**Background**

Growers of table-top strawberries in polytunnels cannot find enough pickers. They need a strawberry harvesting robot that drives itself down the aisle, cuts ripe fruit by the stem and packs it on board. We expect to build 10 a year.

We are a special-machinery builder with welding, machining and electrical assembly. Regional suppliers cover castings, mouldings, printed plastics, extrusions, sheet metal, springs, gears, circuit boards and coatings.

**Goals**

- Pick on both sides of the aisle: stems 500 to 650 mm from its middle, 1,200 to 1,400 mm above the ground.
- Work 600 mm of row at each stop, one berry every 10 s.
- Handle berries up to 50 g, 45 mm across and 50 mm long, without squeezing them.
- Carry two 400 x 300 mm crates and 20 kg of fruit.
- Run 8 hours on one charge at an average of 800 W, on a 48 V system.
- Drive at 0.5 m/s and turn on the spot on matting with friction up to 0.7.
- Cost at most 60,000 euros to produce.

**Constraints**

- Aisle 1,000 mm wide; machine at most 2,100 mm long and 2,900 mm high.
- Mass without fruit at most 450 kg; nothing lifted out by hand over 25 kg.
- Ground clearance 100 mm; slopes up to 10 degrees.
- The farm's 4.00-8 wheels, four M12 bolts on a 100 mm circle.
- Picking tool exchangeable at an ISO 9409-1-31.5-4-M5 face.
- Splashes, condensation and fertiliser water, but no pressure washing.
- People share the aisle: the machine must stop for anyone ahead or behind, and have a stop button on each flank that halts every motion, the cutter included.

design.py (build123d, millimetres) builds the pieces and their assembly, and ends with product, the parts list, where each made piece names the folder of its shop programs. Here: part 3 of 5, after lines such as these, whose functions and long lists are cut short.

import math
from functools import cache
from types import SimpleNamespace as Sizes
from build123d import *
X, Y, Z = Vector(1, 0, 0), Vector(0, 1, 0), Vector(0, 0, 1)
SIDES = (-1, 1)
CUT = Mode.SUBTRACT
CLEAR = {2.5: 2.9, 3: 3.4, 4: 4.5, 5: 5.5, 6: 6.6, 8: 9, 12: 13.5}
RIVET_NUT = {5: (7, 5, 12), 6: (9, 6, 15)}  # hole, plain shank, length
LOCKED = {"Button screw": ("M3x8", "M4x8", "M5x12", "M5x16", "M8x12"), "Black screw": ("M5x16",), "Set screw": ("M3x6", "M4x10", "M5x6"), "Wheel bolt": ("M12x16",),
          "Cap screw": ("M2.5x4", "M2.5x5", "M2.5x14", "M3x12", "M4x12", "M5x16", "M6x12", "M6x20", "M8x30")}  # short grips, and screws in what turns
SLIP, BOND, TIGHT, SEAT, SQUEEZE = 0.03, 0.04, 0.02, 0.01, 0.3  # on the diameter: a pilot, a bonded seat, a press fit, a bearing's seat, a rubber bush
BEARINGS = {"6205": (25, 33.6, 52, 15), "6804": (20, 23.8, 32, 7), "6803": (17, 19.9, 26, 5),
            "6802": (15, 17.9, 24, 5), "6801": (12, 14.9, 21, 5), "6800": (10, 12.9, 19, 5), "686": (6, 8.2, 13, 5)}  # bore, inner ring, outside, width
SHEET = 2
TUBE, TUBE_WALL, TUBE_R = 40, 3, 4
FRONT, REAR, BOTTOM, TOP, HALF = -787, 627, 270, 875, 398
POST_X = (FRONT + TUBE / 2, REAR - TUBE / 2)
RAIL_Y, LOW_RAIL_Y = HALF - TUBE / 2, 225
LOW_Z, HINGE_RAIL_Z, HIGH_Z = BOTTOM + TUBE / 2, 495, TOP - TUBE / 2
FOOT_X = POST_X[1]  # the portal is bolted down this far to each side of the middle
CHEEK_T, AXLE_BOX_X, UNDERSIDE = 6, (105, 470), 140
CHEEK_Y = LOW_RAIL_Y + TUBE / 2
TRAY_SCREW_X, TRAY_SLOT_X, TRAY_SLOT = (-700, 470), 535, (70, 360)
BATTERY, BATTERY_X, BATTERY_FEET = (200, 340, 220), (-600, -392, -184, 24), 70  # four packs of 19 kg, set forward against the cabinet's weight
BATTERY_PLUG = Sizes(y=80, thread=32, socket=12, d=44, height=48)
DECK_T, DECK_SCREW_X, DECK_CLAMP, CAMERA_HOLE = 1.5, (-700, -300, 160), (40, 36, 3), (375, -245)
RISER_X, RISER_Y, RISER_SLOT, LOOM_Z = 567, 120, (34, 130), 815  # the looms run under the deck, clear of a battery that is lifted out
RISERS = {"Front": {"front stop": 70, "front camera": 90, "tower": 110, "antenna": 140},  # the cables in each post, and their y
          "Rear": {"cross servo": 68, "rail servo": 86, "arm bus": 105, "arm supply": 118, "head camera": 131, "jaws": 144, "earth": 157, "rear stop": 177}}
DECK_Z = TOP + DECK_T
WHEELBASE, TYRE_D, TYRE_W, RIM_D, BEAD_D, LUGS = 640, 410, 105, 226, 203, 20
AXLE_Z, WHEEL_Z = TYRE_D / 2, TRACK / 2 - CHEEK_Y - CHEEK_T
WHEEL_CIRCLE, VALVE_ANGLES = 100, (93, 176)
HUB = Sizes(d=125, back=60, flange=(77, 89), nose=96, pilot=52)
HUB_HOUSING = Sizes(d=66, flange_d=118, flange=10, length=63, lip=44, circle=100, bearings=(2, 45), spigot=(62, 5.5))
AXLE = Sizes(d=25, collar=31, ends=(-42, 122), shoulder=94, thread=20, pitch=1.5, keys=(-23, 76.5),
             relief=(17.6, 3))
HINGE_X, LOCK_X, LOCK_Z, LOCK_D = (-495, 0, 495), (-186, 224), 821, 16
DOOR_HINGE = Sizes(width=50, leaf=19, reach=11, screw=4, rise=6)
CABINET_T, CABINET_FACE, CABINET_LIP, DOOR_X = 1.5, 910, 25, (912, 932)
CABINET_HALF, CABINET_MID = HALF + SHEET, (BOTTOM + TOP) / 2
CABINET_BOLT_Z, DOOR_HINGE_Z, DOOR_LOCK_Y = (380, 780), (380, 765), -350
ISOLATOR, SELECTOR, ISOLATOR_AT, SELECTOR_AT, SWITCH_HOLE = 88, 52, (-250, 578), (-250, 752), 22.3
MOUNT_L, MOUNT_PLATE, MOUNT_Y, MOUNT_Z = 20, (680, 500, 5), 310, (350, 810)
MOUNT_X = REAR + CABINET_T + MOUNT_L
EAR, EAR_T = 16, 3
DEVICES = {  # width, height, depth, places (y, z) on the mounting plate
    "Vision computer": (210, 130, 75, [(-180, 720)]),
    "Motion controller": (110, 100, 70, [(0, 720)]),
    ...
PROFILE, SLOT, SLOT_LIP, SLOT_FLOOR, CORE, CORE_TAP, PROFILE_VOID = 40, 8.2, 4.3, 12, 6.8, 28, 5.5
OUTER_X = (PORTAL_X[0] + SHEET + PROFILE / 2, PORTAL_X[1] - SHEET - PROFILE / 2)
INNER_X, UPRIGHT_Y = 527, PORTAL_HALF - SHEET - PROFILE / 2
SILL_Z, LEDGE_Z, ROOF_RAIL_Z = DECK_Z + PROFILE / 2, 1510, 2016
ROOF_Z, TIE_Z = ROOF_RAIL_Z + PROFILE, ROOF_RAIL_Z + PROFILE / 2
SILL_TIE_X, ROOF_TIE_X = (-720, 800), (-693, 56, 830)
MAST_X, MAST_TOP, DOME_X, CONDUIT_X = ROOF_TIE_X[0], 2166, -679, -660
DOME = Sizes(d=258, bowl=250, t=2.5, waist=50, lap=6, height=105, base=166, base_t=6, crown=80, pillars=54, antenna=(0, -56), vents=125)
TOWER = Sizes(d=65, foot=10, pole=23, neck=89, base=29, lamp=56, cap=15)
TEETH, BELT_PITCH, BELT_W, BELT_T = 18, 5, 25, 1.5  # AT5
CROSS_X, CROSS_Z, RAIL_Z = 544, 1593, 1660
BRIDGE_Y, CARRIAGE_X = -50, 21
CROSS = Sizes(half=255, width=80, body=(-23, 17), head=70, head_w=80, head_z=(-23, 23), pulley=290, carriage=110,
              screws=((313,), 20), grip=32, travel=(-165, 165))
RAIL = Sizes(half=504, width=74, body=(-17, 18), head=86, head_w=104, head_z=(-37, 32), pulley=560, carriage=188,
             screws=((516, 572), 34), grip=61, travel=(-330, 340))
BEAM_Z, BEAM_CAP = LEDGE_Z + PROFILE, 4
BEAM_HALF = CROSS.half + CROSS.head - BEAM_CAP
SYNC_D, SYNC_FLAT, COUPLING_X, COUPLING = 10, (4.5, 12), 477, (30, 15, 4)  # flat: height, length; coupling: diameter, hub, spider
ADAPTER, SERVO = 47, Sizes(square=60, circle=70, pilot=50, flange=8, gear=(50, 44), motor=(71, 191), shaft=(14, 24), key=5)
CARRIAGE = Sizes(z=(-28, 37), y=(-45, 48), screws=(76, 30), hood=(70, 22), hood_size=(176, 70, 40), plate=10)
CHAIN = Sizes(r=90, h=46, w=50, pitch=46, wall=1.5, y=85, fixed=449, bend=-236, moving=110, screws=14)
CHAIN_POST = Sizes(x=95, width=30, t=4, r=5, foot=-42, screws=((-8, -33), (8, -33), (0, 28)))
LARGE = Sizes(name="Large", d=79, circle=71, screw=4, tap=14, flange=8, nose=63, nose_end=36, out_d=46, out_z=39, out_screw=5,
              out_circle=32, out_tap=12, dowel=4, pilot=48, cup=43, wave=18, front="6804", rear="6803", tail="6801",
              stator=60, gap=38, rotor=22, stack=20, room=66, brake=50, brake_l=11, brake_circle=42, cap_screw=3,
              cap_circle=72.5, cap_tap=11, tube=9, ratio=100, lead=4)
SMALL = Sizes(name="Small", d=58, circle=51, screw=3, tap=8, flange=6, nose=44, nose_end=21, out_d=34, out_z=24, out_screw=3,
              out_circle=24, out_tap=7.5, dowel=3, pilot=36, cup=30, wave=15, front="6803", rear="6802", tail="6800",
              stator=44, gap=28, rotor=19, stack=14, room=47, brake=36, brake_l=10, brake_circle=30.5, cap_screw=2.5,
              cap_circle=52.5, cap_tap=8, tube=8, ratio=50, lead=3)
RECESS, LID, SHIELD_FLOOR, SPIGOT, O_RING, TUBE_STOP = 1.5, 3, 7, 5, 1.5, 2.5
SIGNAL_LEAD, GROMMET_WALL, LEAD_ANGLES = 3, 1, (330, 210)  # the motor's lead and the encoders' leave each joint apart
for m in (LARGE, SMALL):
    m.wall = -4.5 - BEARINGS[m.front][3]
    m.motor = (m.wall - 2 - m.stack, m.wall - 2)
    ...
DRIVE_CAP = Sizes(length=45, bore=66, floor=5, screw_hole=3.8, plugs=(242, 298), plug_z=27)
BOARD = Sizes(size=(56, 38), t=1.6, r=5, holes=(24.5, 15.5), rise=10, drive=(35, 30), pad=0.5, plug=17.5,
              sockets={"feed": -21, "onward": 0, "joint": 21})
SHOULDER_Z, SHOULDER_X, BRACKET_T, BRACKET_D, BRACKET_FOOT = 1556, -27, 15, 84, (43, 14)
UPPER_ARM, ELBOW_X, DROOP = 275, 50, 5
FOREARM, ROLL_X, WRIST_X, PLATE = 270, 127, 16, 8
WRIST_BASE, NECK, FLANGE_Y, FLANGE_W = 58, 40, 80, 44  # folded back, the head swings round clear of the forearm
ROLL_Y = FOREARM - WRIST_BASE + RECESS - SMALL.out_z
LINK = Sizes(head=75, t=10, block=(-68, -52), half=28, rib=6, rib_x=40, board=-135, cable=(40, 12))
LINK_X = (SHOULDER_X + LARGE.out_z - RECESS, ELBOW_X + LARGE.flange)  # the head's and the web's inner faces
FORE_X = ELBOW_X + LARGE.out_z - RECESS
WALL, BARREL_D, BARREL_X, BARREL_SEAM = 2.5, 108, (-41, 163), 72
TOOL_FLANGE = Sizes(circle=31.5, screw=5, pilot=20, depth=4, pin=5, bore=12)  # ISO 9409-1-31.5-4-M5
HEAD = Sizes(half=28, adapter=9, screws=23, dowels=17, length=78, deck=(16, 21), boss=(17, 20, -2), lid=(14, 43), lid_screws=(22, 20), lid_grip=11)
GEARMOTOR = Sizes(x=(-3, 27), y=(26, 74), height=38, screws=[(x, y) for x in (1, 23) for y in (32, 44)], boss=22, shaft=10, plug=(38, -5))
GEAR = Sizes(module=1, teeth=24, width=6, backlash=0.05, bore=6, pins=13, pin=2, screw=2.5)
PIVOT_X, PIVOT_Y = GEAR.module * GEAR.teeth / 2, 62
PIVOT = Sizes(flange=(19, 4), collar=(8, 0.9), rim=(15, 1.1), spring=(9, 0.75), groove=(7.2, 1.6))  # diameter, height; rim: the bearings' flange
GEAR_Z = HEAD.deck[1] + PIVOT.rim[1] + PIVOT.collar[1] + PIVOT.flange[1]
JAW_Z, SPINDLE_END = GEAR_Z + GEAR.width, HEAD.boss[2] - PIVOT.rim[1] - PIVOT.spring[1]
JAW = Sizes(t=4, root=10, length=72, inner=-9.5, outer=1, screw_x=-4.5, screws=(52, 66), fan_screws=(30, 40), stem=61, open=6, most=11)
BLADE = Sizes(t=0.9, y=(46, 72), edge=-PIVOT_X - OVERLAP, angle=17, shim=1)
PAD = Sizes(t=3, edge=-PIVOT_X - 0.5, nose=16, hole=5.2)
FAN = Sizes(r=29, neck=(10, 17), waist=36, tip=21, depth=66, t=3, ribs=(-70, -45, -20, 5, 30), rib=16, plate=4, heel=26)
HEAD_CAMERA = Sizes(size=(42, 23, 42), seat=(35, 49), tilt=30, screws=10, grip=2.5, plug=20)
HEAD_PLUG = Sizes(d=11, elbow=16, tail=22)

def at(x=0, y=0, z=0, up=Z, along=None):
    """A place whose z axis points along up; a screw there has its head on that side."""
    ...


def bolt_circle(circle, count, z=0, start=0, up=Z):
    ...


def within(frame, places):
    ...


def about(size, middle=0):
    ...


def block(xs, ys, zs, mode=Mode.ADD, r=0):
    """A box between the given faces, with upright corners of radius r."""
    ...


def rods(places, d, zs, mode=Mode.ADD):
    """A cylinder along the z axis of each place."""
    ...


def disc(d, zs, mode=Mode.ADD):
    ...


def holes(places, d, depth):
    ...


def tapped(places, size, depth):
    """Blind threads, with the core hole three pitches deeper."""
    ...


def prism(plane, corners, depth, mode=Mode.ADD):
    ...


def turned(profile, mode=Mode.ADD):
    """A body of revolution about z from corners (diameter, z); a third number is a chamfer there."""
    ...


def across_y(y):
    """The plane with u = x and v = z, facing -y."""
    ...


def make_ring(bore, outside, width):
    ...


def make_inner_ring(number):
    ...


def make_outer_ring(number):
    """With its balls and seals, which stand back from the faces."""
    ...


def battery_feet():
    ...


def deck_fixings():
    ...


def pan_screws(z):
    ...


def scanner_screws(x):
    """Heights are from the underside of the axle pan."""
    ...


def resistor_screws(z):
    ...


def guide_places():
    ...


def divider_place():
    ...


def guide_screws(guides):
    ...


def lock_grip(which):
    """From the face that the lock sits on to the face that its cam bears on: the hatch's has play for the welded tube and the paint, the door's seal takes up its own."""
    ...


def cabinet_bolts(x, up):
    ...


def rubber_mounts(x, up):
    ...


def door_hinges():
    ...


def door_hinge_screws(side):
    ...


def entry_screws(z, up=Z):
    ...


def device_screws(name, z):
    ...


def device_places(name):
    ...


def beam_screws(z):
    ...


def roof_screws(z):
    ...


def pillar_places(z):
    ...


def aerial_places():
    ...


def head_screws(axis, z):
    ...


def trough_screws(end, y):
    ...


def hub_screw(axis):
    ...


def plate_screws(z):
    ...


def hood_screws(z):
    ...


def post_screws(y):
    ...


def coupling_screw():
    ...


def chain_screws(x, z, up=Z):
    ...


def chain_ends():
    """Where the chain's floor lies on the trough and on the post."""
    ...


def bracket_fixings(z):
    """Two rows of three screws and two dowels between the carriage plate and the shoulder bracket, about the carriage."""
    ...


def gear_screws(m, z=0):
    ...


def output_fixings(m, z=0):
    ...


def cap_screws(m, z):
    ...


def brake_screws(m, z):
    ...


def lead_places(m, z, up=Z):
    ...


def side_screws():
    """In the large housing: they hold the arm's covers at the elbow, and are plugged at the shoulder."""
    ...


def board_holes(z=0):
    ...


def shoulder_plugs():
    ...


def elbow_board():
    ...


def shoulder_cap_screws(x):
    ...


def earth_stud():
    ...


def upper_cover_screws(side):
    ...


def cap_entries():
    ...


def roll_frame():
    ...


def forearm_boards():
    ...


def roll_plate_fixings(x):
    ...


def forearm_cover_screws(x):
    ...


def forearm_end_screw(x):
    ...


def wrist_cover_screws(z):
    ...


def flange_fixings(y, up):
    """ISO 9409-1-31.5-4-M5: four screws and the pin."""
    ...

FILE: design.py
def head_fixings(z):
    """Two screws from above and two dowels: the head is set on the bench, and lifts off its adapter whole."""
    return [[at(side * x, HEAD.adapter / 2, z) for side in SIDES] for x in (HEAD.screws, HEAD.dowels)]


def make_head_adapter():
    f, t, top = TOOL_FLANGE, HEAD.adapter, HEAD.deck[0]
    (screws, pins), (head_screws, dowels) = flange_fixings(0, -Y), head_fixings(top)
    with BuildPart() as adapter:
        prism(across_y(t), [(-HEAD.half, top), (-HEAD.half, -FLANGE_W / 2, 8), (HEAD.half, -FLANGE_W / 2, 8), (HEAD.half, top)], t)
        holes([at(up=-Y)], f.pilot, f.depth)
        holes([at(up=-Y)], f.bore, t)
        holes(screws, CLEAR[f.screw], t)
        holes(pins, f.pin + TIGHT, t)
        tapped(head_screws, 4, 10)
        holes(dowels, 3 - TIGHT, 5)
    return adapter.part


def lid_screws(z):
    return [at(side * HEAD.lid_screws[0], HEAD.lid_screws[1], z) for side in SIDES]


def head_plan(z, back=0, inset=0):
    x, y = HEAD.half - inset, HEAD.length - inset
    return Plane.XY.offset(z), [(-x, back + inset), (x, back + inset), (x, y, 8 - inset), (-x, y, 8 - inset)]


def make_head_base():
    """Both bearings of the idle jaw lie in one reamed bore."""
    (z0, z1), (width, length, low) = HEAD.deck, HEAD.boss
    screws, dowels = head_fixings(z1)
    with BuildPart() as base:
        prism(*head_plan(z0), z1 - z0)
        block(about(width, -PIVOT_X), about(length, PIVOT_Y), (low, z0), r=4)
        holes(screws, CLEAR[4], z1 - z0)
        holes(dowels, 3 + TIGHT, z1 - z0)
        holes([at(x, y, z1) for x, y in GEARMOTOR.screws], CLEAR[2.5], z1 - z0)
        holes([at(PIVOT_X, PIVOT_Y, z1)], GEARMOTOR.boss, z1 - z0)
        holes([at(-PIVOT_X, PIVOT_Y, z1)], BEARINGS["686"][2], z1 - low)
        holes(lid_screws(z1), 3, z1 - z0)
    return base.part


def camera_seat():
    """Tilted down: the cut lies 7 degrees above the camera's axis and 71 from its lenses, the berry 17 degrees below."""
    return Pos(0, *HEAD_CAMERA.seat) * Rot(-HEAD_CAMERA.tilt, 0, 0)


def head_camera_screws(z):
    return [at(side * HEAD_CAMERA.screws, 0, z, -Z) for side in SIDES]


def make_head_lid():
    z0, (back, z1), (width, depth, _), grip = HEAD.deck[1], HEAD.lid, HEAD_CAMERA.size, HEAD_CAMERA.grip
    with BuildPart() as lid:
        prism(*head_plan(z0, back), z1 - z0)
        fillet(lid.edges().group_by(Axis.Z)[-1], 2)
        with Locations(camera_seat() * Pos(0, 0, -7.5)):
            Box(width - 6, depth, 15)
        prism(*head_plan(z0, back, 2), z1 - z0 - 2, CUT)
        block(about(2 * HEAD.half - 8), (HEAD.length - 8, HEAD.length), (z0, JAW_Z + JAW.t + 1), CUT)
        rods(lid_screws(z0), 9, (0, z1 - z0 - 1))
        holes(lid_screws(z1), 6.5, z1 - z0 - HEAD.lid_grip)
        holes(lid_screws(z1), CLEAR[3], z1 - z0)
        rods(within(camera_seat(), head_camera_screws(0)), 6.5, (grip, 13), CUT)
        rods(within(camera_seat(), head_camera_screws(0)), CLEAR[3], (0, grip), CUT)
    return lid.part


def make_head_camera():
    """It stands on z = 0 and looks along +y."""
    width, depth, height = HEAD_CAMERA.size
    with BuildPart() as camera:
        x0, x1 = about(width)
        prism(across_y(depth / 2), [(x0, 0, 3), (x1, 0, 3), (x1, height, 6), (x0, height, 6)], depth)
        holes([at(side * 9, depth / 2, 26, Y) for side in SIDES], 11, 1.5)  # lenses
        holes([at(side * 9, depth / 2, 10, Y) for side in SIDES], 7, 1)  # lights
        holes(head_camera_screws(0), 3, 8)
    return camera.part


def head_plugs():
    """The camera's points down and the gearmotor's back."""
    return (camera_seat() * at(HEAD_CAMERA.size[0] / 2, 0, HEAD_CAMERA.plug, X, -Y), at(GEARMOTOR.x[1], *GEARMOTOR.plug, X, Z))


def make_head_plug():
    p = HEAD_PLUG
    with BuildPart() as plug:
        disc(p.d + 1, (0, p.elbow + p.d / 2 + 1))
        rods([at(0, 0, p.elbow, Y)], p.d, (0, p.tail))
    return plug.part


def make_jaw_gearmotor():
    g, z = GEARMOTOR, HEAD.deck[0]
    with BuildPart() as case:
        block(g.x, g.y, (z - g.height, z), r=3)
        rods([at(PIVOT_X, PIVOT_Y, z)], g.boss - SLIP, (0, 4))
        rods([at(PIVOT_X, PIVOT_Y, z)], g.shaft + 0.05, (-12, 4), CUT)
        holes([at(x, y, z) for x, y in g.screws], 2.5, 7)
    return case.part


def jaw_pins(z):
    return bolt_circle(GEAR.pins, 2, z, 90)


def jaw_screws(z):
    return bolt_circle(GEAR.pins, 2, z)


def jaw_flange():
    """Each jaw is dowelled and screwed through its gear to such a flange, and has no play on it."""
    d, t = PIVOT.flange
    turned([(0, GEAR_Z - t), (d, GEAR_Z - t), (d, GEAR_Z, 0.3), (0, GEAR_Z)])
    holes(jaw_pins(GEAR_Z), GEAR.pin + TIGHT, t)
    holes(jaw_screws(GEAR_Z), GEAR.screw, t)


def make_jaw_shaft():
    """The gearmotor's output, which runs in its own pair of bearings."""
    with BuildPart() as shaft:
        disc(GEARMOTOR.shaft, (HEAD.deck[0] - 11.9, GEAR_Z - PIVOT.flange[1]))
        jaw_flange()
    return shaft.part


def make_jaw_spindle():
    """It slides in its two bearings, 20 apart, so that the spring at its foot takes up their play."""
    d, (collar, rise), neck = BEARINGS["686"][0] - SEAT, PIVOT.collar, GEAR_Z - PIVOT.flange[1]
    with BuildPart() as spindle:
        turned([(0, SPINDLE_END), (d, SPINDLE_END, 0.3), (d, neck - rise), (collar, neck - rise), (collar, neck), (0, neck)])
        jaw_flange()
        tapped([at(z=SPINDLE_END, up=-Z)], 3, 9)
    return spindle.part


def make_grooved_ring():
    """The inner ring of a jaw bearing, with the groove that its balls run in."""
    (_, race, _, width), (floor, wide) = BEARINGS["686"], PIVOT.groove
    with BuildPart() as ring:
        add(make_inner_ring("686"))
        turned([(d, z) for d, zs in ((floor, about(wide, width / 2)), (race, about(wide, width / 2)[::-1])) for z in zs], CUT)
    return ring.part


def make_flanged_ring():
    """The outer ring of a jaw bearing, with its flange on top; its row of balls is drawn as a ring"""
    (rim, t), (_, race, outside, width), (floor, wide) = PIVOT.rim, BEARINGS["686"], PIVOT.groove
    balls = about(wide - 0.04, width / 2)
    with BuildPart() as ring:
        add(make_outer_ring("686"))
        turned([(d, z) for d, zs in ((floor + 0.1, balls), (race + 1, balls[::-1])) for z in zs])
        turned([(outside - 1, width - t), (rim, width - t), (rim, width), (outside - 1, width)])
    return ring.part


def make_pivot_spring():
    """Drawn flat at its fitted height"""
    return make_ring(BEARINGS["686"][0] + 0.2, *PIVOT.spring)


def gear_mesh(hand):
    return Rot(0, 0, 0 if hand > 0 else 180 / GEAR.teeth)


def make_jaw_gear():
    g, pitch_r = GEAR, PIVOT_X
    base, tip, root = pitch_r * math.cos(math.radians(20)), pitch_r + g.module, pitch_r - 1.25 * g.module
    involute = lambda r: math.sqrt((r / base) ** 2 - 1) - math.acos(base / r)
    half = lambda r: math.degrees((math.pi * g.module / 2 - g.backlash) / (2 * pitch_r) + involute(pitch_r) - involute(max(r, base)))
    with BuildPart() as gear:
        with BuildSketch():
            with BuildLine():
                for k in range(g.teeth):
                    spot = lambda r, side, tooth=k: Vector(r, 0).rotate(Axis.Z, tooth * 360 / g.teeth + side * half(r))
                    for side in SIDES:
                        Line(spot(root, side), spot(base, side))
                        ThreePointArc(*[spot(r, side) for r in (base, pitch_r + 0.2, tip)])
                    Line(spot(tip, -1), spot(tip, 1))
                    Line(spot(root, 1), spot(root, -1, k + 1))
            make_face()
            Circle(g.bore / 2, mode=CUT)
        extrude(amount=g.width)
        holes(jaw_pins(g.width), g.pin - TIGHT, g.width)
        holes(jaw_screws(g.width), CLEAR[g.screw], g.width)
    return gear.part


def blade_screws(z, hand=1):
    return [at(hand * JAW.screw_x, y, z) for y in JAW.screws]


def fan_screws(z, hand=1):
    return [at(hand * JAW.screw_x, y, z) for y in JAW.fan_screws]


def jaw(hand):
    """About its pivot, as shut; the stem lies toward -x of the driven jaw (hand 1)."""
    j = JAW
    with BuildPart() as piece:
        disc(2 * j.root, (0, j.t))
        prism(Plane.XY, [(hand * x, y, r) for x, y, r in ((j.inner, 0, 0), (j.root - 3, 0, 0), (j.outer, 26, 20), (j.outer, j.length, 4), (j.inner, j.length, 1))], j.t)
        holes(blade_screws(j.t, hand), 2.5, j.t)
        holes(fan_screws(j.t, hand), 2.4, j.t)
        holes(within(gear_mesh(hand), jaw_pins(j.t)), GEAR.pin - TIGHT, j.t)
        holes(within(gear_mesh(hand), jaw_screws(j.t)), CLEAR[GEAR.screw], j.t)
    return piece.part


def make_driven_jaw():
    return jaw(1)


def make_idle_jaw():
    return jaw(-1)


def make_blade_shim():
    """Lapped or exchanged at assembly until the two blades pass with 0.05 to 0.15."""
    with BuildPart() as shim:
        block((JAW.inner, JAW.outer - 1), BLADE.y, (0, BLADE.shim), r=1)
        holes(blade_screws(BLADE.shim), CLEAR[2.5], BLADE.shim)
    return shim.part


def make_blade():
    b = BLADE
    with BuildPart() as blade:
        prism(across_y(b.y[1]), [(b.edge, 0), (JAW.outer - 1, 0), (JAW.outer - 1, b.t), (b.edge + b.t / math.tan(math.radians(b.angle)), b.t)], b.y[1] - b.y[0])
        holes(blade_screws(b.t), CLEAR[2.5], b.t)
    return blade.part


def make_stem_pad():
    """Shore A 60: the pair holds the stem before the blades meet, and when shut has 6 N on a stem of 1.2 and 11 N on one of 2.5."""
    (y0, y1), (n0, n1) = BLADE.y, about(PAD.nose, JAW.stem)
    with BuildPart() as pad:
        prism(Plane.XY.offset(-PAD.t / 2), [(JAW.outer, y0, 1), (JAW.outer, y1, 1), (JAW.inner, y1, 1), (PAD.edge, n1, 1), (PAD.edge, n0, 1), (JAW.inner, y0, 1)], PAD.t)
        holes(blade_screws(PAD.t / 2), PAD.hole, PAD.t)
    return pad.part


def fan_finger(hand):
    """Five ribs, tied at both ends, fan out under the jaw: the pair cups a berry of 45 x 50 that hangs 2 to 15 low, without squeezing it. Two pegs hold the pad."""
    f, top = FAN, -PAD.t - FAN.plate
    stem = Pos(-PIVOT_X, JAW.stem)
    with BuildSketch(Plane.XZ) as rib:
        with BuildLine():
            outer = ThreePointArc((f.neck[1], top + 1), (f.r, -f.waist), (f.tip, -f.depth))
            inner = ThreePointArc((f.neck[0], top + 1), (f.r - f.t, -f.waist), (f.tip - f.t / 2, f.t - f.depth))
            for end in (0, 1):
                Line(outer @ end, inner @ end)
        make_face()
    ties = rib.sketch - Plane.XZ * Pos(0, (top - f.depth) / 2) * Rectangle(4 * f.r, f.depth + top - 12)
    with BuildPart() as fan:
        block((JAW.inner, JAW.outer + 2), (f.heel, BLADE.y[1] + 2), (top, -PAD.t), r=2)
        block((JAW.inner, JAW.outer), (f.heel, BLADE.y[0] - 1), (top, 0), r=2)
        rods(blade_screws(0), PAD.hole - 0.2, (-PAD.t, -0.3))
        for angle in f.ribs:
            revolve(stem * Rot(0, 0, angle - f.rib / 2) * rib.sketch, Axis(stem.position, Z), f.rib)
        revolve((stem * Rot(0, 0, f.ribs[0]) * ties).faces(), Axis(stem.position, Z), f.ribs[-1] - f.ribs[0])
        holes(fan_screws(0), 1.7, -top)
        if hand < 0:
            mirror(about=Plane.YZ, mode=Mode.REPLACE)
    return fan.part


def make_driven_fan():
    return fan_finger(1)


def make_idle_fan():
    return fan_finger(-1)


# Assembly: every copy gets its place, its body and its step as it is fitted

PLACES, BODIES, JOINS, JOINTS, STOPS, COUPLES, DRIVES = {}, {"chassis": []}, [], [], [], [], []


def xyz(vector):
    return [round(v, 4) + 0.0 for v in vector]


class Bench:
    """A run of assembly steps, with places and directions given in its own frame."""

    def __init__(self, frame=Pos(), body="chassis", steps=None):
        self.frame, self.body, self.steps = frame, body, [] if steps is None else steps

    def on(self, frame=Pos(), body=None):
        return Bench(self.frame * frame, body or self.body, self.steps)

    def aside(self, frame=Pos(), body=None):
        return Bench(self.frame * frame, body or self.body)

    def point(self, *spot):
        return xyz((self.frame * Pos(*spot)).position)

    def way(self, vector):
        return xyz((self.frame * Pos(vector)).position - self.frame.position)

    def copy(self, piece, place=Pos(), body=None, **joins):
        PLACES.setdefault(piece, []).append(self.frame * place)
        name = f"{piece}-{len(PLACES[piece])}"
        BODIES.setdefault(body or self.body, []).append(name)
        JOINS.extend([name, other, how] for how, others in joins.items() for other in others)
        return name

    def step(self, names, *moves):
        """moves: the straight moves that take it out again."""
        route = {"from": self.way(moves[0].normalized()), "travel": round(moves[0].length, 1)} if len(moves) == 1 else {"path": [self.way(m) for m in moves]}
        self.steps.append({"put": names, **route})
        return names

    def put(self, piece, place, *moves, body=None, **joins):
        return self.step([self.copy(piece, place, body, **joins)], *moves)[0]

    def take(self, name, group, *moves):
        self.steps.append({"group": name, "steps": group.steps})
        self.step(["@" + name], *moves)

    def fit(self, piece, places, travel=20, body=None, **joins):
        """Each copy comes in along its own z axis."""
        batches = {}
        for place in places:
            batches.setdefault(tuple(xyz(Plane(place).z_dir)), []).append(self.copy(piece, place, body, **joins))
        return [name for way, names in batches.items() for name in self.step(names, Vector(way) * travel)]

    def screw(self, piece, places, body=None, room=2):
        kind, _, size = piece.rpartition(" ")
        return self.fit(piece + ", nylon patch" * (size in LOCKED.get(kind, ())), places, float(size.partition("x")[2]) + room, body)

    def rivet_nuts(self, host, places, size=5):
        self.fit(f"Rivet nut M{size}", places, RIVET_NUT[size][2] + 2, press=[host])

    def bolt(self, piece, nut, places, grip, body=None, room=2, nut_travel=15):
        self.screw(piece, places, body, room)
        self.fit(nut, [place * at(z=-grip, up=-Z) for place in places], nut_travel, body)

    def slot_nuts(self, places, size=5):
        for place in places:
            nut = self.on(place)
            nut.put(f"Slot nut M{size}", Pos(), Z * 12)
            self.steps[-1]["turn"] = {"at": nut.point(0, 0, 0), "axis": nut.way(Z), "angle": 90}

    def bearing(self, number, z, move, inner_body, shaft=()):
        return self.step([self.copy(f"Bearing {number} inner ring", Pos(0, 0, z), inner_body, press=shaft),
                          self.copy(f"Bearing {number} outer ring", Pos(0, 0, z))], move)

    def joint(self, name, moves, kind="hinge", axis=Z, **more):
        JOINTS.append({"name": name, "type": kind, "on": self.body, "moves": moves, "at": self.point(0, 0, 0), "axis": self.way(axis), **more})


def raised(places, by):
    return [place * Pos(0, 0, by) for place in places]


def turned_for(side):
    return Rot(0, 0, 0 if side < 0 else 180)


def under_axle(end):
    return Pos(end * WHEELBASE / 2, 0, UNDERSIDE)


def pan_wall(end):
    return Pos(end * AXLE_BOX_X[1], 0, UNDERSIDE) * turned_for(-end)

def weld_chassis(shop):
    """MIG fillet welds; the frame is powder coated as one, and then gets its rivet nuts."""
    front = shop.put("Cross tube", Pos(POST_X[0], 0, LOW_Z), Z * 50)
    low = {side: shop.put("Low rail", Pos(0, side * LOW_RAIL_Y, LOW_Z), Z * 50, weld=[front]) for side in SIDES}
    rear = shop.put("Cross tube", Pos(POST_X[1], 0, LOW_Z), X * 50, weld=low.values())
    nuts = []
    for end in SIDES:
        cheeks = [shop.put("Axle cheek", at(end * WHEELBASE / 2, side * (CHEEK_Y + CHEEK_T / 2) + end * CHEEK_T / 2, AXLE_Z, Y * -end, X * end),
                           Y * side * 50, weld=[low[side]]) for side in SIDES]
        pan = Pos(end * sum(AXLE_BOX_X) / 2, 0, UNDERSIDE) * turned_for(-end)
        nuts.append((shop.put("Axle pan", pan, Z * -140, weld=cheeks), within(under_axle(end), pan_screws(0)) + within(pan_wall(end), scanner_screws(0))))
    shop.put("Middle box", Pos(0, 0, UNDERSIDE), Z * -160, weld=low.values())
    posts, rails = {}, []
    for side in SIDES:
        y, out, roll_over = side * RAIL_Y, Y * side * 60, Rot(0 if side < 0 else 180, 0, 0)
        ends = [shop.put("Front post", Pos(POST_X[0], y, (BOTTOM + TOP) * (side > 0)) * roll_over, out, weld=[front]),
                shop.put("Rear post", Pos(POST_X[1], y), out, weld=[rear])]
        hinge_rail = shop.put("Hinge rail", Pos(0, y, HINGE_RAIL_Z) * roll_over, out, weld=ends)
        middle = shop.put("Middle post", Pos(0, y) * turned_for(side), out, weld=[hinge_rail])
        rails.append(shop.put("Top rail", Pos(0, y, HIGH_Z), Z * 50, weld=ends))
        posts[side] = ends
        flank = lambda xs, zs: [at(x, side * HALF, z, Y * side) for x in xs for z in zs]
        nuts += [(ends[0], flank(POST_X[:1], (LOW_Z, HIGH_Z)) + [at(FRONT, y, z, -X) for z in (LOW_Z, HIGH_Z)]),
                 (ends[1], flank(POST_X[1:], (LOW_Z, HINGE_RAIL_Z))), (middle, flank([0], [LOW_Z])), (hinge_rail, flank((-FOOT_X, *HINGE_X), [HINGE_RAIL_Z])),
                 (rails[-1], flank([-FOOT_X], [HIGH_Z]) + [at(x, y, TOP) for x in deck_fixings()]),
                 (low[side], [at(x, side * LOW_RAIL_Y, BOTTOM + TUBE) for x in TRAY_SCREW_X])]
    for k, x in enumerate(POST_X):
        shop.put("Cross tube", Pos(x, 0, HIGH_Z), Z * 50, weld=[posts[side][k] for side in SIDES])
    for x in (-FOOT_X, 0):
        shop.put("Cross tube", Pos(x, 0, HIGH_Z), Z * 50, weld=rails)
    for host, places in nuts:
        shop.rivet_nuts(host, places)
    for side in SIDES:
        shop.rivet_nuts(low[side], [at(x, side * LOW_RAIL_Y, BOTTOM + TUBE) for x in battery_feet()], 6)


WHEELS = [(f"{which} {flank} wheel", end, side) for end, which in zip(SIDES, ("front", "rear")) for side, flank in zip(SIDES, ("near", "far"))]


def fit_wheel_drive(shop, name, end, side):
    fixed = shop.on(at(end * WHEELBASE / 2, side * (CHEEK_Y + CHEEK_T), AXLE_Z, Y * side, X * -side))
    spin = Rot(0, 0, VALVE_ANGLES[end > 0])
    motor = fixed.step([fixed.copy("Wheel gearmotor"), fixed.copy("Wheel gearmotor output", spin, name)], Z * -52, Y * -130)
    hub = fixed.aside(spin)
    axle = hub.put("Axle", Pos(), Z * 50, body=name)
    hub.put("Key", Pos(0, 0, AXLE.keys[0]), X * 10, body=name)
    first, second = HUB_HOUSING.bearings
    hub.bearing("6205", first, Z * 110, name, [axle])
    hub.put("Inner spacer", Pos(0, 0, first + BEARINGS["6205"][3]), Z * 100, body=name)
    hub.put("Outer spacer", Pos(0, 0, first + BEARINGS["6205"][3]), Z * 100)
    hub.bearing("6205", second, Z * 70, name, [axle])
    housing = hub.put("Hub housing", spin.inverse(), Z * 115)
    hub.put("Circlip", spin.inverse(), Z * -50, snap=[housing])
    fixed.take(name + " bearings", hub, Z * 50)
    fixed.screw("Cap screw M8x30", bolt_circle(HUB_HOUSING.circle, 4, HUB_HOUSING.flange, 45))
    turning = fixed.on(spin, name)
    turning.put("Key", Pos(0, 0, AXLE.keys[1]), X * 5, Z * 65)
    turning.put("Wheel hub", Pos(), Z * 55)
    turning.fit("Axle nut", [at(z=HUB.nose)], 30)
    fixed.joint(name, name, axis=Z * side)
    DRIVES.append({"joint": name, "by": motor, "rated": 110, "peak": 200, "speed": 180, "brake": True})
    return turning


def fit_wheel(turning):
    wheel = turning.on(Pos(0, 0, WHEEL_Z))
    wheel.step([wheel.copy("Tyre"), wheel.copy("Rim"), wheel.copy("Valve", at(93.3, 0, 19.65, Vector(-13, 0, 10).normalized(), Y))], Z * 110)
    turning.screw("Wheel bolt M12x16", bolt_circle(WHEEL_CIRCLE, 4, HUB.flange[1] + 3, 45))


def fit_lower_body(shop):
    for end in SIDES:
        shop.put("Axle pan lid", under_axle(end) * Pos(0, 0, -SHEET), Z * -20)
        shop.screw("Button screw M5x16", within(under_axle(end), pan_screws(-SHEET)))
        wall = shop.on(pan_wall(end))
        wall.put("Obstacle scanner", Pos(), X * 30)
        wall.screw("Button screw M5x16", scanner_screws(EAR_T))
    resistor = shop.on(Pos(0, 0, UNDERSIDE + SHEET))
    resistor.put("Braking resistor", Pos(), Z * 200)
    resistor.bolt("Cap screw M4x12", "Lock nut M4", resistor_screws(EAR_T), EAR_T + SHEET, room=200)
    floor = shop.on(Pos(0, 0, BOTTOM + TUBE))
    floor.put("Battery tray", Pos(), Z * 10, X * -1400)
    floor.screw("Button screw M5x16", [at(x, side * LOW_RAIL_Y, SHEET) for x in TRAY_SCREW_X for side in SIDES])
    floor.put("Edge trim", Pos(TRAY_SLOT_X), Z * 10)
    for x in BATTERY_X:
        aft = [X * (BATTERY_X[1] - x)] * (x < BATTERY_X[1])  # the first pack passes the hatch in the second one's place
        floor.put("Battery", Pos(x, 0, SHEET), *aft, Z * 215, Y * -680)
    floor.screw("Cap screw M6x20", [at(x, side * LOW_RAIL_Y, SHEET + 4) for x in battery_feet() for side in SIDES])
    floor.fit("Battery plug", [at(x, BATTERY_PLUG.y, SHEET + BATTERY[2]) for x in BATTERY_X])
    deck = shop.aside(Pos(0, 0, TOP))
    deck.put("Deck", Pos(), Z * 20)
    for k, guide in enumerate(guide_places()):
        deck.put("Crate stop" if k == 1 else "Crate guide", guide * Pos(0, 0, DECK_T), Z * 20)
    deck.put("Crate divider", divider_place() * Pos(0, 0, DECK_T), Z * 20)
    deck.screw("Button screw M5x12", guide_screws([*guide_places(), divider_place()]))
    for post, x in zip(RISERS, (CONDUIT_X, RISER_X)):
        deck.put(f"{post} cable transit", Pos(x, RISER_Y), Z * 10)
    deck.put("Deck grommet", Pos(*CAMERA_HOLE), Z * 10, press=["Deck-1"])
    shop.take("deck", deck, Z * 30)
    clamps = [at(DECK_SCREW_X[1], side * RAIL_Y, DECK_Z) for side in SIDES]
    shop.fit("Deck clamp", clamps)
    shop.screw("Button screw M5x16", [at(x, side * RAIL_Y, DECK_Z) for x in DECK_SCREW_X[::2] for side in SIDES] + raised(clamps, DECK_CLAMP[2]))


def fit_lock(panel, place, which, name, t):
    lock = panel.on(place)
    pair = lock.step([lock.copy(f"{which} lock"), lock.copy(f"{which} lock barrel", body=name)], Z * 50)
    lock.fit("Lock case nut", [at(z=-t, up=-Z)], 50)
    lock.joint(name, name, range=[0, 90], holds_by=pair)
    return lock.frame * Pos(0, 0, -lock_grip(which))


def fit_hinge(shop, place, which, moving, hinge, screw, nut, t):
    frame = shop.on(place)
    pair = frame.step([frame.copy(f"{which} hinge"), frame.copy(f"{which} hinge leaf", body=moving)], Z * 20)
    frame.bolt(screw, nut, [at(0, hinge.reach, -3)], hinge.rise - 3 + t, moving)
    return frame, pair, [at(0, -hinge.reach, -3)]


def fit_cabinet(shop):
    box = shop.aside()
    shell = box.put("Cabinet shell", Pos(), Z * 50)
    box.put("Cabinet floor", Pos(0, 0, BOTTOM), Z * -40, weld=[shell])
    box.put("Cabinet top", Pos(0, 0, TOP) * Rot(180, 0, 0), Z * 40, weld=[shell])
    for place in cabinet_bolts(REAR + CABINET_T, X):
        box.put("Clinch nut M6", place, X * 20, Y * math.copysign(60, -place.position.Y), X * 300, press=[shell])
    box.fit("Clinch nut M4", [screw * at(z=-CABINET_T, up=-Z) for screw in door_hinge_screws(-1)], 10, press=[shell])
    box.put("Cable entry", Pos(0, 0, BOTTOM + CABINET_T), Z * 40, X * 200)
    box.screw("Button screw M4x8", entry_screws(BOTTOM, -Z))
    plate = shop.aside()
    plate.put("Mounting plate", Pos(), X * 20)
    plate.fit("Rubber mount", rubber_mounts(MOUNT_X, -X))
    plate.screw("Button screw M6x12", rubber_mounts(MOUNT_X + MOUNT_PLATE[2], X))
    for name in DEVICES:
        plate.fit(name, device_places(name))
        plate.screw("Button screw M4x8", [place * screw for place in device_places(name) for screw in device_screws(name, EAR_T)])
    box.take("electrics", plate, X * 300)
    box.screw("Button screw M6x10", rubber_mounts(REAR, -X))
    shop.take("cabinet", box, X * 50)
    shop.screw("Cap screw M6x12", cabinet_bolts(REAR - TUBE_WALL, -X), room=TUBE)

    door = shop.aside(body="door")
    sheet = door.put("Cabinet door", Pos(), X * 30)
    door.put("Door seal", Pos(), X * -30, glue=[sheet])
    cam = fit_lock(door, at(DOOR_X[1], DOOR_LOCK_Y, CABINET_MID, X, Z), "Door", "door lock", CABINET_T)
    door.put("Door lock cam", cam, X * -10, body="door lock")
    for name, spot in (("Isolator", ISOLATOR_AT), ("Mode switch", SELECTOR_AT)):
        switch = door.on(at(DOOR_X[1], *spot, X))
        pair = switch.step([switch.copy(name), switch.copy(name + " handle", body=name.lower())], Z * 20)
        switch.put(name + " contacts", Pos(), Z * -20)
        switch.joint(name.lower(), name.lower(), range=[0, 90], holds_by=pair)
    hinges = [fit_hinge(door.on(body="chassis"), place, "Door", "door", DOOR_HINGE, "Button screw M4x12", "Lock nut M4", CABINET_T) for place in door_hinges()]
    shop.take("door", door, Y * 18, X * 100)
    for frame, _, screws in hinges:
        shop.on(frame.frame).screw("Button screw M4x8", screws)
    frame, pair, _ = hinges[0]
    frame.joint("door", "door", axis=X, range=[0, 180], holds_by=pair, after={"door lock": 90})
    STOPS.append({"joint": "door", "at": 180, "between": pair})


def erect_portal(shop):
    frame, head = shop.aside(), PROFILE / 2 - SLOT_FLOOR
    joint = "Cap screw M8x50"
    for end, which in enumerate(("Front", "Rear")):
        way, outer = SIDES[end], OUTER_X[end]
        frame.put("Tie", Pos(SILL_TIE_X[end], 0, SILL_Z), Z * 50)
        for side in SIDES:
            y = side * UPRIGHT_Y
            frame.put(f"{which} sill", Pos(0, y, SILL_Z), Y * side * 50)
            frame.screw(joint, [at(SILL_TIE_X[end], y + side * head, SILL_Z, Y * side)])
            frame.put("Outer upright", Pos(outer, y) * turned_for(-way), Z * 50)
            frame.put("Inner upright", Pos(way * INNER_X, y), Z * 50)
            frame.screw(joint, [at(x, y, SILL_Z - head, -Z) for x in (outer, way * INNER_X)])
            frame.put(f"{which} ledge", Pos(0, y, LEDGE_Z), Z * 50)
            frame.screw(joint, [at(way * INNER_X, y, LEDGE_Z + head), at(outer + way * head, y, LEDGE_Z, X * way)])
    for side in SIDES:
        frame.put("Roof rail", Pos(0, side * UPRIGHT_Y, ROOF_RAIL_Z), Z * 50)
        frame.screw(joint, [at(x, side * UPRIGHT_Y, ROOF_RAIL_Z - SLOT_FLOOR) for x in OUTER_X])
    frame.fit("Tie", [Pos(x, 0, TIE_Z) for x in ROOF_TIE_X], 50)
    frame.screw(joint, [at(x, side * (UPRIGHT_Y + head), TIE_Z, Y * side) for x in ROOF_TIE_X for side in SIDES])
    shop.take("portal", frame, Z * 50)
    shop.bolt(joint, "Lock nut M8", [at(x * FOOT_X, y * UPRIGHT_Y, SILL_Z + head) for x in SIDES for y in SIDES],
              PROFILE - SLOT_FLOOR + DECK_T + TUBE_WALL, room=20, nut_travel=TUBE + 5)
    for way in SIDES:
        beam = shop.on(Pos(way * CROSS_X, 0, BEAM_Z) * turned_for(-way))
        beam.slot_nuts(beam_screws(-PROFILE / 2), 6)
        name = beam.put("Cross beam", Pos(), Z * 50)
        beam.fit("Washer M6", beam_screws(head), 15)
        beam.screw("Cap screw M6x40", beam_screws(head + 1.6))
        beam.slot_nuts([at(x * CROSS.screws[1], y * CROSS.screws[0][0], PROFILE / 2, Z, Y) for x in SIDES for y in SIDES], 6)
        beam.fit("Beam cap", [at(0, side * BEAM_HALF, 0, Y * side) for side in SIDES], 10, press=[name])


def belt_axis(frame, axis, which, moving, position, idler):
    """The copies of one bought axis but for its drive pulley, and the idler's joint at the end named."""
    parts = {"body": frame.copy(f"{which} axis"), "belt": frame.copy(f"{which} belt"), "carriage": frame.copy(f"{which} carriage", Pos(position), moving)}
    for side, end in zip(SIDES, axis.travel):
        parts["head", side] = frame.copy(f"{which} axis head", turned_for(-side))
        parts["buffer", side] = frame.copy(f"{which} buffer", Pos(end + side * (axis.carriage / 2 + 10), 0, axis.body[1]))
    name = f"{which.lower()} idler {len(PLACES[f'{which} axis'])}"
    pulley = frame.on(at(idler * axis.pulley, up=Y))
    parts["idler"] = pulley.copy(f"{which} idler", body=name)
    pulley.joint(name, name)
    return parts, name


def fit_servo(pulley, axis, body):
    servo = pulley.on(Pos(0, 0, axis.head_w / 2 + ADAPTER))
    gear, _, shaft = servo.step([servo.copy("Servo gear"), servo.copy("Servo motor"), servo.copy("Servo shaft", body=body)], Z * 30)
    servo.screw("Cap screw M4x16", bolt_circle(SERVO.circle, 4, SERVO.flange, 45), room=SERVO.motor[1] - 6)
    pulley.screw("Set screw M5x6", [hub_screw(axis) * Pos(0, 0, -SLIP / 2)], body, room=14)
    return [gear, shaft]


def fit_gantry(shop):
    per_mm = 360 / (TEETH * BELT_PITCH)
    shaft = shop.on(at(0, -CROSS.pulley, CROSS_Z, X))
    couplings = [Pos(0, 0, way * COUPLING_X) * Rot(0, 0 if way > 0 else 180, 0) for way in SIDES]
    inward, on_flat = Rot(0, 180, 0), coupling_screw() * Pos(0, 0, SYNC_FLAT[0] - SYNC_D / 2)
    for way in SIDES:
        frame = shop.on(Pos(way * CROSS_X, 0, CROSS_Z) * Rot(0, 0, 90))
        pulley = shop.on(at(way * CROSS_X, -CROSS.pulley, CROSS_Z, X * way, Y * way))
        parts, idler = belt_axis(frame, CROSS, "Cross", "bridge", BRIDGE_Y, 1)
        drive = pulley.copy("Cross drive pulley" if way > 0 else "Cross pulley", body="cross shaft")
        COUPLES.append({"follows": idler, "drive": "cross shaft", "between": [parts["idler"], drive], "belt": parts["belt"]})
        if way < 0:
            shop.step([*parts.values(), drive], Z * 60)
            link = shaft.aside(body="cross shaft")
            link.put("Synchronising shaft", Pos(), Y * 30)
            for place in couplings:
                coupling = link.on(place)
                coupling.step([coupling.copy("Coupling hub"), coupling.copy("Coupling hub", inward), coupling.copy("Coupling spider", Pos(0, 0, -COUPLING[2] / 2))], Z * 40)
                coupling.screw("Set screw M4x10", [inward * on_flat], room=5)
            shop.take("cross shaft", link, X * 20, Z * 60)
        else:
            extras = [pulley.copy("Cross servo adapter", Pos(0, 0, CROSS.head_w / 2)),
                      shop.copy("Cross axis end plate", at(CROSS_X, -CROSS.half - CROSS.head, CROSS_Z, -Y))]
            shop.step([*parts.values(), drive, *extras], X * 20, Z * 60)
        frame.screw("Cap screw M6x40", [turned_for(side) * screw for side in SIDES for screw in head_screws(CROSS, CROSS.head_z[0] + CROSS.grip)])
    shaft.screw("Set screw M4x10", [place * on_flat for place in couplings], "cross shaft", room=5)
    motor = fit_servo(pulley, CROSS, "cross shaft")
    shaft.joint("cross shaft", "cross shaft")
    shop.on(Pos(CROSS_X, BRIDGE_Y, CROSS_Z + CROSS.body[1])).joint("cross slide", "bridge", "slide", Y, range=[v - BRIDGE_Y for v in CROSS.travel])
    COUPLES.append({"follows": "cross shaft", "drive": "cross slide", "ratio": -per_mm, "between": [drive, parts["carriage"]], "belt": parts["belt"]})
    DRIVES.append({"joint": "cross slide", "by": motor, "rated": 300, "peak": 600, "speed": 1000, "brake": True})

    bridge = shop.on(Pos(0, BRIDGE_Y, RAIL_Z), "bridge")
    pulley = bridge.on(at(RAIL.pulley, up=Y, along=-X))
    parts, idler = belt_axis(bridge, RAIL, "Rail", "carriage", CARRIAGE_X, -1)
    drive = pulley.copy("Rail drive pulley", body="rail pulley")
    bridge.step([*parts.values(), drive, pulley.copy("Rail servo adapter", Pos(0, 0, RAIL.head_w / 2))], Z * 80)
    bridge.screw("Cap screw M6x70", [turned_for(side) * screw for side in SIDES for screw in head_screws(RAIL, RAIL.head_z[0] + RAIL.grip)])
    motor = fit_servo(pulley, RAIL, "rail pulley")
    pulley.joint("rail pulley", "rail pulley")
    bridge.on(Pos(CARRIAGE_X)).joint("rail", "carriage", "slide", X, range=[v - CARRIAGE_X for v in RAIL.travel])
    COUPLES.append({"follows": "rail pulley", "drive": "rail", "ratio": per_mm, "between": [drive, parts["carriage"]], "belt": parts["belt"]})
    COUPLES.append({"follows": idler, "drive": "rail pulley", "between": [parts["idler"], drive], "belt": parts["belt"]})
    DRIVES.append({"joint": "rail", "by": motor, "rated": 300, "peak": 600, "speed": 1500, "brake": True})
    bridge.put("Chain trough", Pos(), Y * 30)
    bridge.screw("Button screw M5x12", [screw for end in SIDES for screw in trough_screws(end, RAIL.head_w / 2 + SHEET)])

    carriage = bridge.on(Pos(CARRIAGE_X), "carriage")
    hanger, underside = carriage.aside(), CARRIAGE.z[0] - CARRIAGE.plate
    bracket = hanger.put("Shoulder bracket", Pos(), Z * 30)
    hanger.fit("Dowel 4x12", bracket_fixings(underside - 7)[1], 12, press=[bracket])
    hanger.put("Carriage plate", Pos(), Z * 20)
    hanger.screw("Cap screw M5x16", bracket_fixings(CARRIAGE.z[0] - 5.5)[0])
    carriage.take("hanger", hanger, Z * -40)
    carriage.screw("Cap screw M6x20", plate_screws(underside))
    carriage.put("Carriage hood", Pos(), Z * 40)
    carriage.screw("Cap screw M4x12", hood_screws(CARRIAGE.z[1] + 4))
    carriage.put("Chain post", Pos(), Y * -170)
    carriage.screw("Button screw M4x10", post_screws(CARRIAGE.y[0] - CHAIN_POST.t))
    bridge.put("Cable chain", Pos(), Y * 70)
    for (x, z), t, length, body in zip(chain_ends(), (SHEET, CHAIN_POST.t), (12, 16), ("bridge", "carriage")):
        bridge.bolt(f"Button screw M5x{length}", "Lock nut M5", chain_screws(x, z + CHAIN.wall), CHAIN.wall + t, body)
    return carriage


def fit_board(place):
    """The drive lies with its heat plate on the metal; four pillars carry the board over it."""
    place.fit("Board pillar", board_holes(), 10)
    unit = place.aside()
    board = unit.put("Carrier board", Pos(0, 0, BOARD.rise), Z * 10)
    drive = unit.put("Servo drive", Pos(), Z * -10, solder=[board])
    unit.put("Thermal pad", Pos(), Z * -10, glue=[drive])
    place.take(board.lower(), unit, Z * 40)
    place.screw("Cap screw M2.5x6", board_holes(BOARD.rise + BOARD.t))


def build_joint(mount, m, name, child, span, rated, peak, speed, angle=0, **more):
    """One joint module, built on the bench with its output toward +z.

    The wave generator is pressed on while the rotor shaft's bare rear end stands on the anvil, and the gear is slid over it later.
    The gear gets its dowel before that, with the anvil inside its cup, so that the crossed rollers bear none of the force.
    The output shaft and the rings are bonded with a medium-strength compound, which lets go at 100 C.
    """
    bench, size, rotor, out = mount.aside(), m.name, name + " rotor", Z * (m.end - 12)
    housing = bench.put(f"{size} joint housing", Pos(), Z * 50)
    stator = bench.put(f"{size} stator", Pos(), out, glue=[housing])
    spindle = bench.aside()
    shaft = spindle.put(f"{size} rotor shaft", Pos(), Z * 50, body=rotor)
    magnets = spindle.put(f"{size} rotor", Pos(0, 0, m.motor[0]), out, body=rotor, glue=[shaft])
    spindle.bearing(m.front, m.wall, Z * 25, rotor, [shaft])
    spindle.bearing(m.rear, m.floor - 5, Z * -30, rotor, [shaft])
    bench.take(rotor, spindle, Z * (m.back - 20))
    generator = bench.put(f"{size} wave generator", Pos(0, 0, -2), Z * 20, body=rotor, press=[shaft])
    bench.put(f"{size} preload spring", Pos(0, 0, m.floor - 5.5), out)
    bench.put(f"{size} bearing shield", Pos(), Z * -40)
    bench.step([bench.copy(f"{size} brake"), bench.copy(f"{size} brake disc", body=rotor, glue=[shaft])], Z * -35)
    bench.put(f"{size} motor encoder ring", Pos(0, 0, m.brake_z[0] - 3.5), Z * -25, body=rotor, glue=[shaft])
    bench.put(f"{size} encoder reader", Pos(), Z * -25)
    bench.screw("Cap screw M3x25" if m is LARGE else "Cap screw M2.5x20", brake_screws(m, m.reader))
    gear = bench.aside()
    cup = gear.copy(f"{size} flexspline", Rot(0, 0, angle), child)
    gear.step([gear.copy(f"{size} circular spline"), gear.copy(f"{size} crossed rollers"), cup, gear.copy(f"{size} lip seal", Pos(0, 0, m.nose_end - 2.5))], Z * 20)
    gear.on(Rot(0, 0, angle)).fit("Dowel 4x12" if m is LARGE else "Dowel 3x10", output_fixings(m, m.out_z - m.dowel - 2)[1], 12, child, press=[cup])
    bench.take(name + " gear", gear, Z * 20)
    core, length = bench.aside(), m.out_z - m.end
    tube = core.put(f"{size} output shaft", Pos(), Z * 50, body=child, glue=[cup])
    core.bearing(m.tail, m.back - LID, Z * -15, child, [tube])
    core.put(f"{size} output encoder ring", Pos(0, 0, m.reader - 3.5), Z * length, body=child, glue=[tube])
    bench.take(name + " output shaft", core, Z * -length)
    lid = bench.aside()
    end_cap = lid.put(f"{size} end cap", Pos(), Z * -10)
    for place, lead in zip(lead_places(m, m.end, -Z), m.leads):
        lid.fit("Lead grommet" if lead == SIGNAL_LEAD else "Motor lead grommet", [place], 10, press=[end_cap])
    lid.fit(f"{size} cap bush", [at(z=m.end, up=-Z)], 10, press=[end_cap])
    lid.put(f"{size} O-ring", Pos(0, 0, m.back - LID + 2.5), Z * 10)
    bench.take(name + " end cap", lid, Z * -15)
    if name == "shoulder":
        cap = bench.aside()
        cap.put("Drive cap", Pos(), Z * -10)
        fit_board(cap.on(Pos(0, 0, m.end - DRIVE_CAP.length + DRIVE_CAP.floor)))
        cap.fit("Angled plug", shoulder_plugs())
        bench.take("drive cap", cap, Z * -60)
        bench.screw("Set screw M3x6", side_screws())
        bench.screw("Cap screw M3x60", cap_screws(m, m.end - DRIVE_CAP.length))
    else:
        bench.screw("Cap screw M3x16" if m is LARGE else "Cap screw M2.5x12", cap_screws(m, m.end))
    mount.take(name, bench, Z * -(m.out_z + 4))
    mount.joint(name, child, range=span, **more)
    mount.joint(rotor, rotor)
    COUPLES.append({"follows": rotor, "drive": name, "ratio": -m.ratio, "between": [generator, cup], "unit": True})
    DRIVES.append({"joint": name, "by": [stator, magnets], "rated": rated, "peak": peak, "speed": speed, "brake": True})


def fit_bush(frame, m, t, plate):
    """Where the cables leave a hollow shaft, in the plate on its output."""
    frame.fit(f"{m.name} shaft bush", [at(z=m.out_z - RECESS + t)], 10, press=[plate + "-1"])


UPPER = Pos(0, BRIDGE_Y, SHOULDER_Z)
LOWER = UPPER * Pos(0, 0, -UPPER_ARM) * Rot(-DROOP, 0, 0)
WRIST = LOWER * Pos(ROLL_X, FOREARM)
TOOL = WRIST * Pos(0, FLANGE_Y)
SHOULDER_FRAME, ELBOW_FRAME = at(SHOULDER_X, up=X), at(ELBOW_X, 0, -UPPER_ARM, X)
WRIST_FRAME = at(WRIST_X, up=X)


def fit_arm(shop):
    upper, fore, wrist = shop.on(UPPER, "upper arm"), shop.on(LOWER, "forearm"), shop.on(WRIST, "wrist")
    mount = upper.on(SHOULDER_FRAME, "carriage")
    # For its full swing the bridge first carries the arm away from the synchronising shaft
    build_joint(mount, LARGE, "shoulder", "upper arm", [-110, 110], 24, 54, 120, after={"cross slide": 200, "elbow": -15})
    mount.screw("Cap screw M4x30", gear_screws(LARGE, LARGE.flange + BRACKET_T), room=20)
    upper.put("Upper link", Pos(), X * 20)
    upper.on(SHOULDER_FRAME).screw("Cap screw M5x16", output_fixings(LARGE, LARGE.out_z - RECESS + LINK.t)[0])
    fit_bush(upper.on(SHOULDER_FRAME), LARGE, LINK.t, "Upper link")
    mount = upper.on(ELBOW_FRAME)
    build_joint(mount, LARGE, "elbow", "forearm", [-150 - (90 - DROOP), 150 - (90 - DROOP)], 24, 54, 180, -DROOP)
    mount.screw("Cap screw M4x30", gear_screws(LARGE, LARGE.flange + LINK.t))
    fit_board(upper.on(elbow_board()))
    for side, cover in zip(SIDES, ("Near arm cover", "Far arm cover")):
        upper.put(cover, Pos(), Y * side * 60)
        upper.screw("Cap screw M3x16", upper_cover_screws(side))
    upper.screw("Button screw M3x8", [earth_stud()])
    upper.put("Shoulder cap", Pos(), X * 75)
    upper.fit("Feed-through", cap_entries(), glue=["Shoulder cap-1"])
    upper.screw("Cap screw M3x16", shoulder_cap_screws(LINK_X[1] + LINK.t + 9))

    limb = fore.aside()
    limb.put("Roll plate", Pos(), X * 20)
    limb.fit("Dowel 3x10", raised(roll_plate_fixings(FORE_X + PLATE)[1], -5), 10, press=["Roll plate-1"])
    mount = limb.on(roll_frame())
    build_joint(mount, SMALL, "forearm roll", "wrist", [-180, 180], 3.5, 8, 180)
    mount.screw("Cap screw M3x20", gear_screws(SMALL, SMALL.flange + PLATE))
    limb.put("Forearm plate", Pos(), X * -20)
    limb.screw("Cap screw M4x16", roll_plate_fixings(FORE_X)[0])
    for place in forearm_boards():
        fit_board(limb.on(place))
    fore.take("forearm", limb, X * 20)
    fore.on(at(FORE_X + RECESS, up=X)).screw("Cap screw M5x16", output_fixings(LARGE, PLATE - RECESS)[0])
    fit_bush(fore.on(at(ELBOW_X, up=X)), LARGE, PLATE, "Forearm plate")
    fore.put("Forearm cover", Pos(), X * 95)
    fore.screw("Tapping screw 2.9x16", forearm_cover_screws(FORE_X))
    fore.screw("Button screw M3x8", [forearm_end_screw(BARREL_X[1])])

    wrist.put("Wrist bracket", Pos(), Y * 20)
    wrist.on(at(0, RECESS - WRIST_BASE, 0, Y)).screw("Cap screw M3x12", output_fixings(SMALL, PLATE - RECESS)[0])
    fit_bush(wrist.on(at(0, ROLL_Y - FOREARM, 0, Y)), SMALL, PLATE, "Wrist bracket")
    mount = wrist.on(WRIST_FRAME)
    build_joint(mount, SMALL, "wrist", "head", [-120, 120], 3.5, 8, 180)
    mount.screw("Cap screw M3x20", gear_screws(SMALL, SMALL.flange + PLATE), room=15)
    wrist.put("Wrist cover", Pos(), X * -105)
    wrist.screw("Button screw M3x8", wrist_cover_screws(NECK / 2 + 3))
    wrist.put("Tool bracket", Pos(), X * 20, body="head")
    mount.screw("Cap screw M3x12", output_fixings(SMALL, SMALL.out_z - RECESS + PLATE)[0], "head")
    fit_bush(mount.on(body="head"), SMALL, PLATE, "Tool bracket")


def fit_head(shop):
    flange = shop.on(TOOL, "head")
    flange.fit("Centring ring", [at(0, -TOOL_FLANGE.depth + 0.25, 0, Y)], 10)
    flange.fit("Dowel 5x12", flange_fixings(-6, Y)[1], 10, press=["Tool bracket-1"])
    seat = flange.aside()
    adapter = seat.put("Head adapter", Pos(), Y * 15)
    seat.fit("Dowel 3x10", head_fixings(HEAD.deck[0] - 5)[1], 10, press=[adapter])
    flange.take("head adapter", seat, Y * 15)
    flange.screw("Cap screw M5x16", flange_fixings(HEAD.adapter, Y)[0])

    head, (camera_plug, jaw_plug) = flange.aside(), head_plugs()
    pivots = {hand: Pos(hand * PIVOT_X, PIVOT_Y) * Rot(0, 0, -hand * JAW.open) for hand in SIDES}
    head.put("Head base", Pos(), Z * 15)
    motor = head.step([head.copy("Jaw gearmotor"), head.copy("Jaw shaft", pivots[1], "driven jaw"), head.copy("Jaw plug", jaw_plug)], Z * -20)[:2]
    head.screw("Cap screw M2.5x10", [at(x, y, HEAD.deck[1]) for x, y in GEARMOTOR.screws])
    for z, way in ((HEAD.deck[1], Z), (HEAD.boss[2], -Z)):
        place = pivots[-1] * at(z=z, up=way) * Pos(0, 0, PIVOT.rim[1] - BEARINGS["686"][3])
        head.step([head.copy("Jaw bearing inner ring", place, "idle jaw"), head.copy("Jaw bearing outer ring", place)], way * 10)
    gears = {}
    for hand, which in ((1, "Driven"), (-1, "Idle")):
        body, flip, mesh = f"{which.lower()} jaw", Rot(0, 0 if hand > 0 else 180, 0), gear_mesh(hand)
        arm, rise = head.aside(pivots[hand] * Pos(0, 0, JAW_Z), body), JAW.t + BLADE.shim * (hand > 0)
        lever = arm.put(f"{which} jaw", Pos(), Z * 10)
        gears[hand] = arm.put("Jaw gear", mesh * Pos(0, 0, -GEAR.width), Z * -10)
        arm.fit("Dowel 2x12", within(mesh, jaw_pins(JAW.t - 13)), 14, press=[lever, gears[hand]])
        arm.put("Stem pad", Pos(0, 0, -PAD.t / 2) * flip, Z * -10)
        arm.put(f"{which} fan finger", Pos(), Z * -10)
        arm.screw("Tapping screw 2.2x9.5", fan_screws(JAW.t, hand))
        if hand > 0:
            arm.put("Blade shim", Pos(0, 0, JAW.t), Z * 10)
        else:
            arm.put("Jaw spindle", mesh * Pos(0, 0, -JAW_Z), Z * -10)
            arm.screw("Cap screw M2.5x14", within(mesh, jaw_screws(JAW.t)))
        arm.put("Blade", Pos(0, 0, rise + BLADE.t * (hand < 0)) * flip, Z * 10)
        arm.screw("Cap screw M2.5x5" if hand > 0 else "Cap screw M2.5x4", blade_screws(rise + BLADE.t, hand))
        head.take(body, arm, Z * 35)
    head.screw("Cap screw M2.5x14", within(pivots[1], jaw_screws(JAW_Z + JAW.t)), "driven jaw")
    foot = head.on(pivots[-1] * at(z=SPINDLE_END, up=-Z), "idle jaw")
    foot.fit("Pivot spring", [at(z=-PIVOT.spring[1])], 5)
    foot.fit("Jaw washer", [at()], 5)
    foot.screw("Button screw M3x8", [at(z=0.8)])
    lid = head.aside()
    lid.put("Head lid", Pos(), Z * 10)
    lid.step([lid.copy("Head camera", camera_seat()), lid.copy("Camera plug", camera_plug)], Z * 10)
    lid.on(camera_seat()).screw("Button screw M3x8", head_camera_screws(-HEAD_CAMERA.grip))
    head.take("head lid", lid, Z * 25)
    head.screw("Cap screw M3x16", lid_screws(HEAD.deck[1] + HEAD.lid_grip))
    flange.take("picking head", head, Z * 45)
    flange.screw("Cap screw M4x12", head_fixings(HEAD.deck[1])[0])
    head.on(Pos(PIVOT_X, PIVOT_Y, GEAR_Z)).joint("jaws", "driven jaw", axis=-Z, range=[-JAW.open, JAW.most - JAW.open])
    head.on(Pos(-PIVOT_X, PIVOT_Y, GEAR_Z)).joint("idle jaw", "idle jaw", axis=-Z)  # its gear gives it the driven jaw's range
    COUPLES.append({"follows": "idle jaw", "drive": "jaws", "ratio": -1, "between": [gears[-1], gears[1]]})
    DRIVES.append({"joint": "jaws", "by": motor, "rated": 2.5, "peak": 5, "speed": 270})


def clad(shop, piece, place, way, screws):
    """A sheet on slot nuts; screws: its places on the profiles, with x along the slot."""
    shop.slot_nuts(screws)
    shop.put(piece, place, way)
    shop.screw("Button screw M5x12", raised(screws, SHEET))


def fit_mast(shop):
    clad(shop, "Roof", Pos(0, 0, ROOF_Z), Z * 20, roof_screws(ROOF_Z))
    shop.put("Roof grommet", Pos(CONDUIT_X, 0, ROOF_Z), Z * 10, press=["Roof-1"])
    shop.put("Mast", Pos(MAST_X), Z * 30)
    shop.screw("Cap screw M8x50", [at(MAST_X, 0, TIE_Z - PROFILE / 2 + SLOT_FLOOR, -Z)], room=60)
    plate = shop.on(Pos(DOME_X, 0, MAST_TOP))
    plate.put("Dome plate", Pos(), Z * 20)
    plate.screw("Cap screw M8x30", [at(MAST_X - DOME_X, 0, DOME.base_t)])
    plate.fit("Aerial", aerial_places())
    dome = plate.on(Pos(0, 0, DOME.base_t))
    dome.put("Dome bowl", Pos(), Z * 30)
    plate.put("Dome grommet", Pos(CONDUIT_X - DOME_X), Z * 70, press=["Dome plate-1"])
    dome.fit("Dome pillar", pillar_places(DOME.t))
    dome.put("Satellite antenna", Pos(*DOME.antenna, DOME.t), Z * 60)
    plate.screw("Cap screw M5x16", [at(*DOME.antenna, 0, -Z)])
    dome.put("Dome lid", Pos(0, 0, DOME.height) * Rot(180, 0, 0), Z * 60)
    tower, base = dome.on(Pos(0, 0, DOME.height)), TOWER.neck + TOWER.base
    tower.put("Tower stand", Pos(), Z * 20)
    tower.screw("Cap screw M4x16", pillar_places(TOWER.foot - 3), room=base)
    for k, tier in enumerate(("Green lamp", "Amber lamp", "Red lamp", "Tower cap")):
        tower.put(tier, Pos(0, 0, base + k * TOWER.lamp), Z * 20)
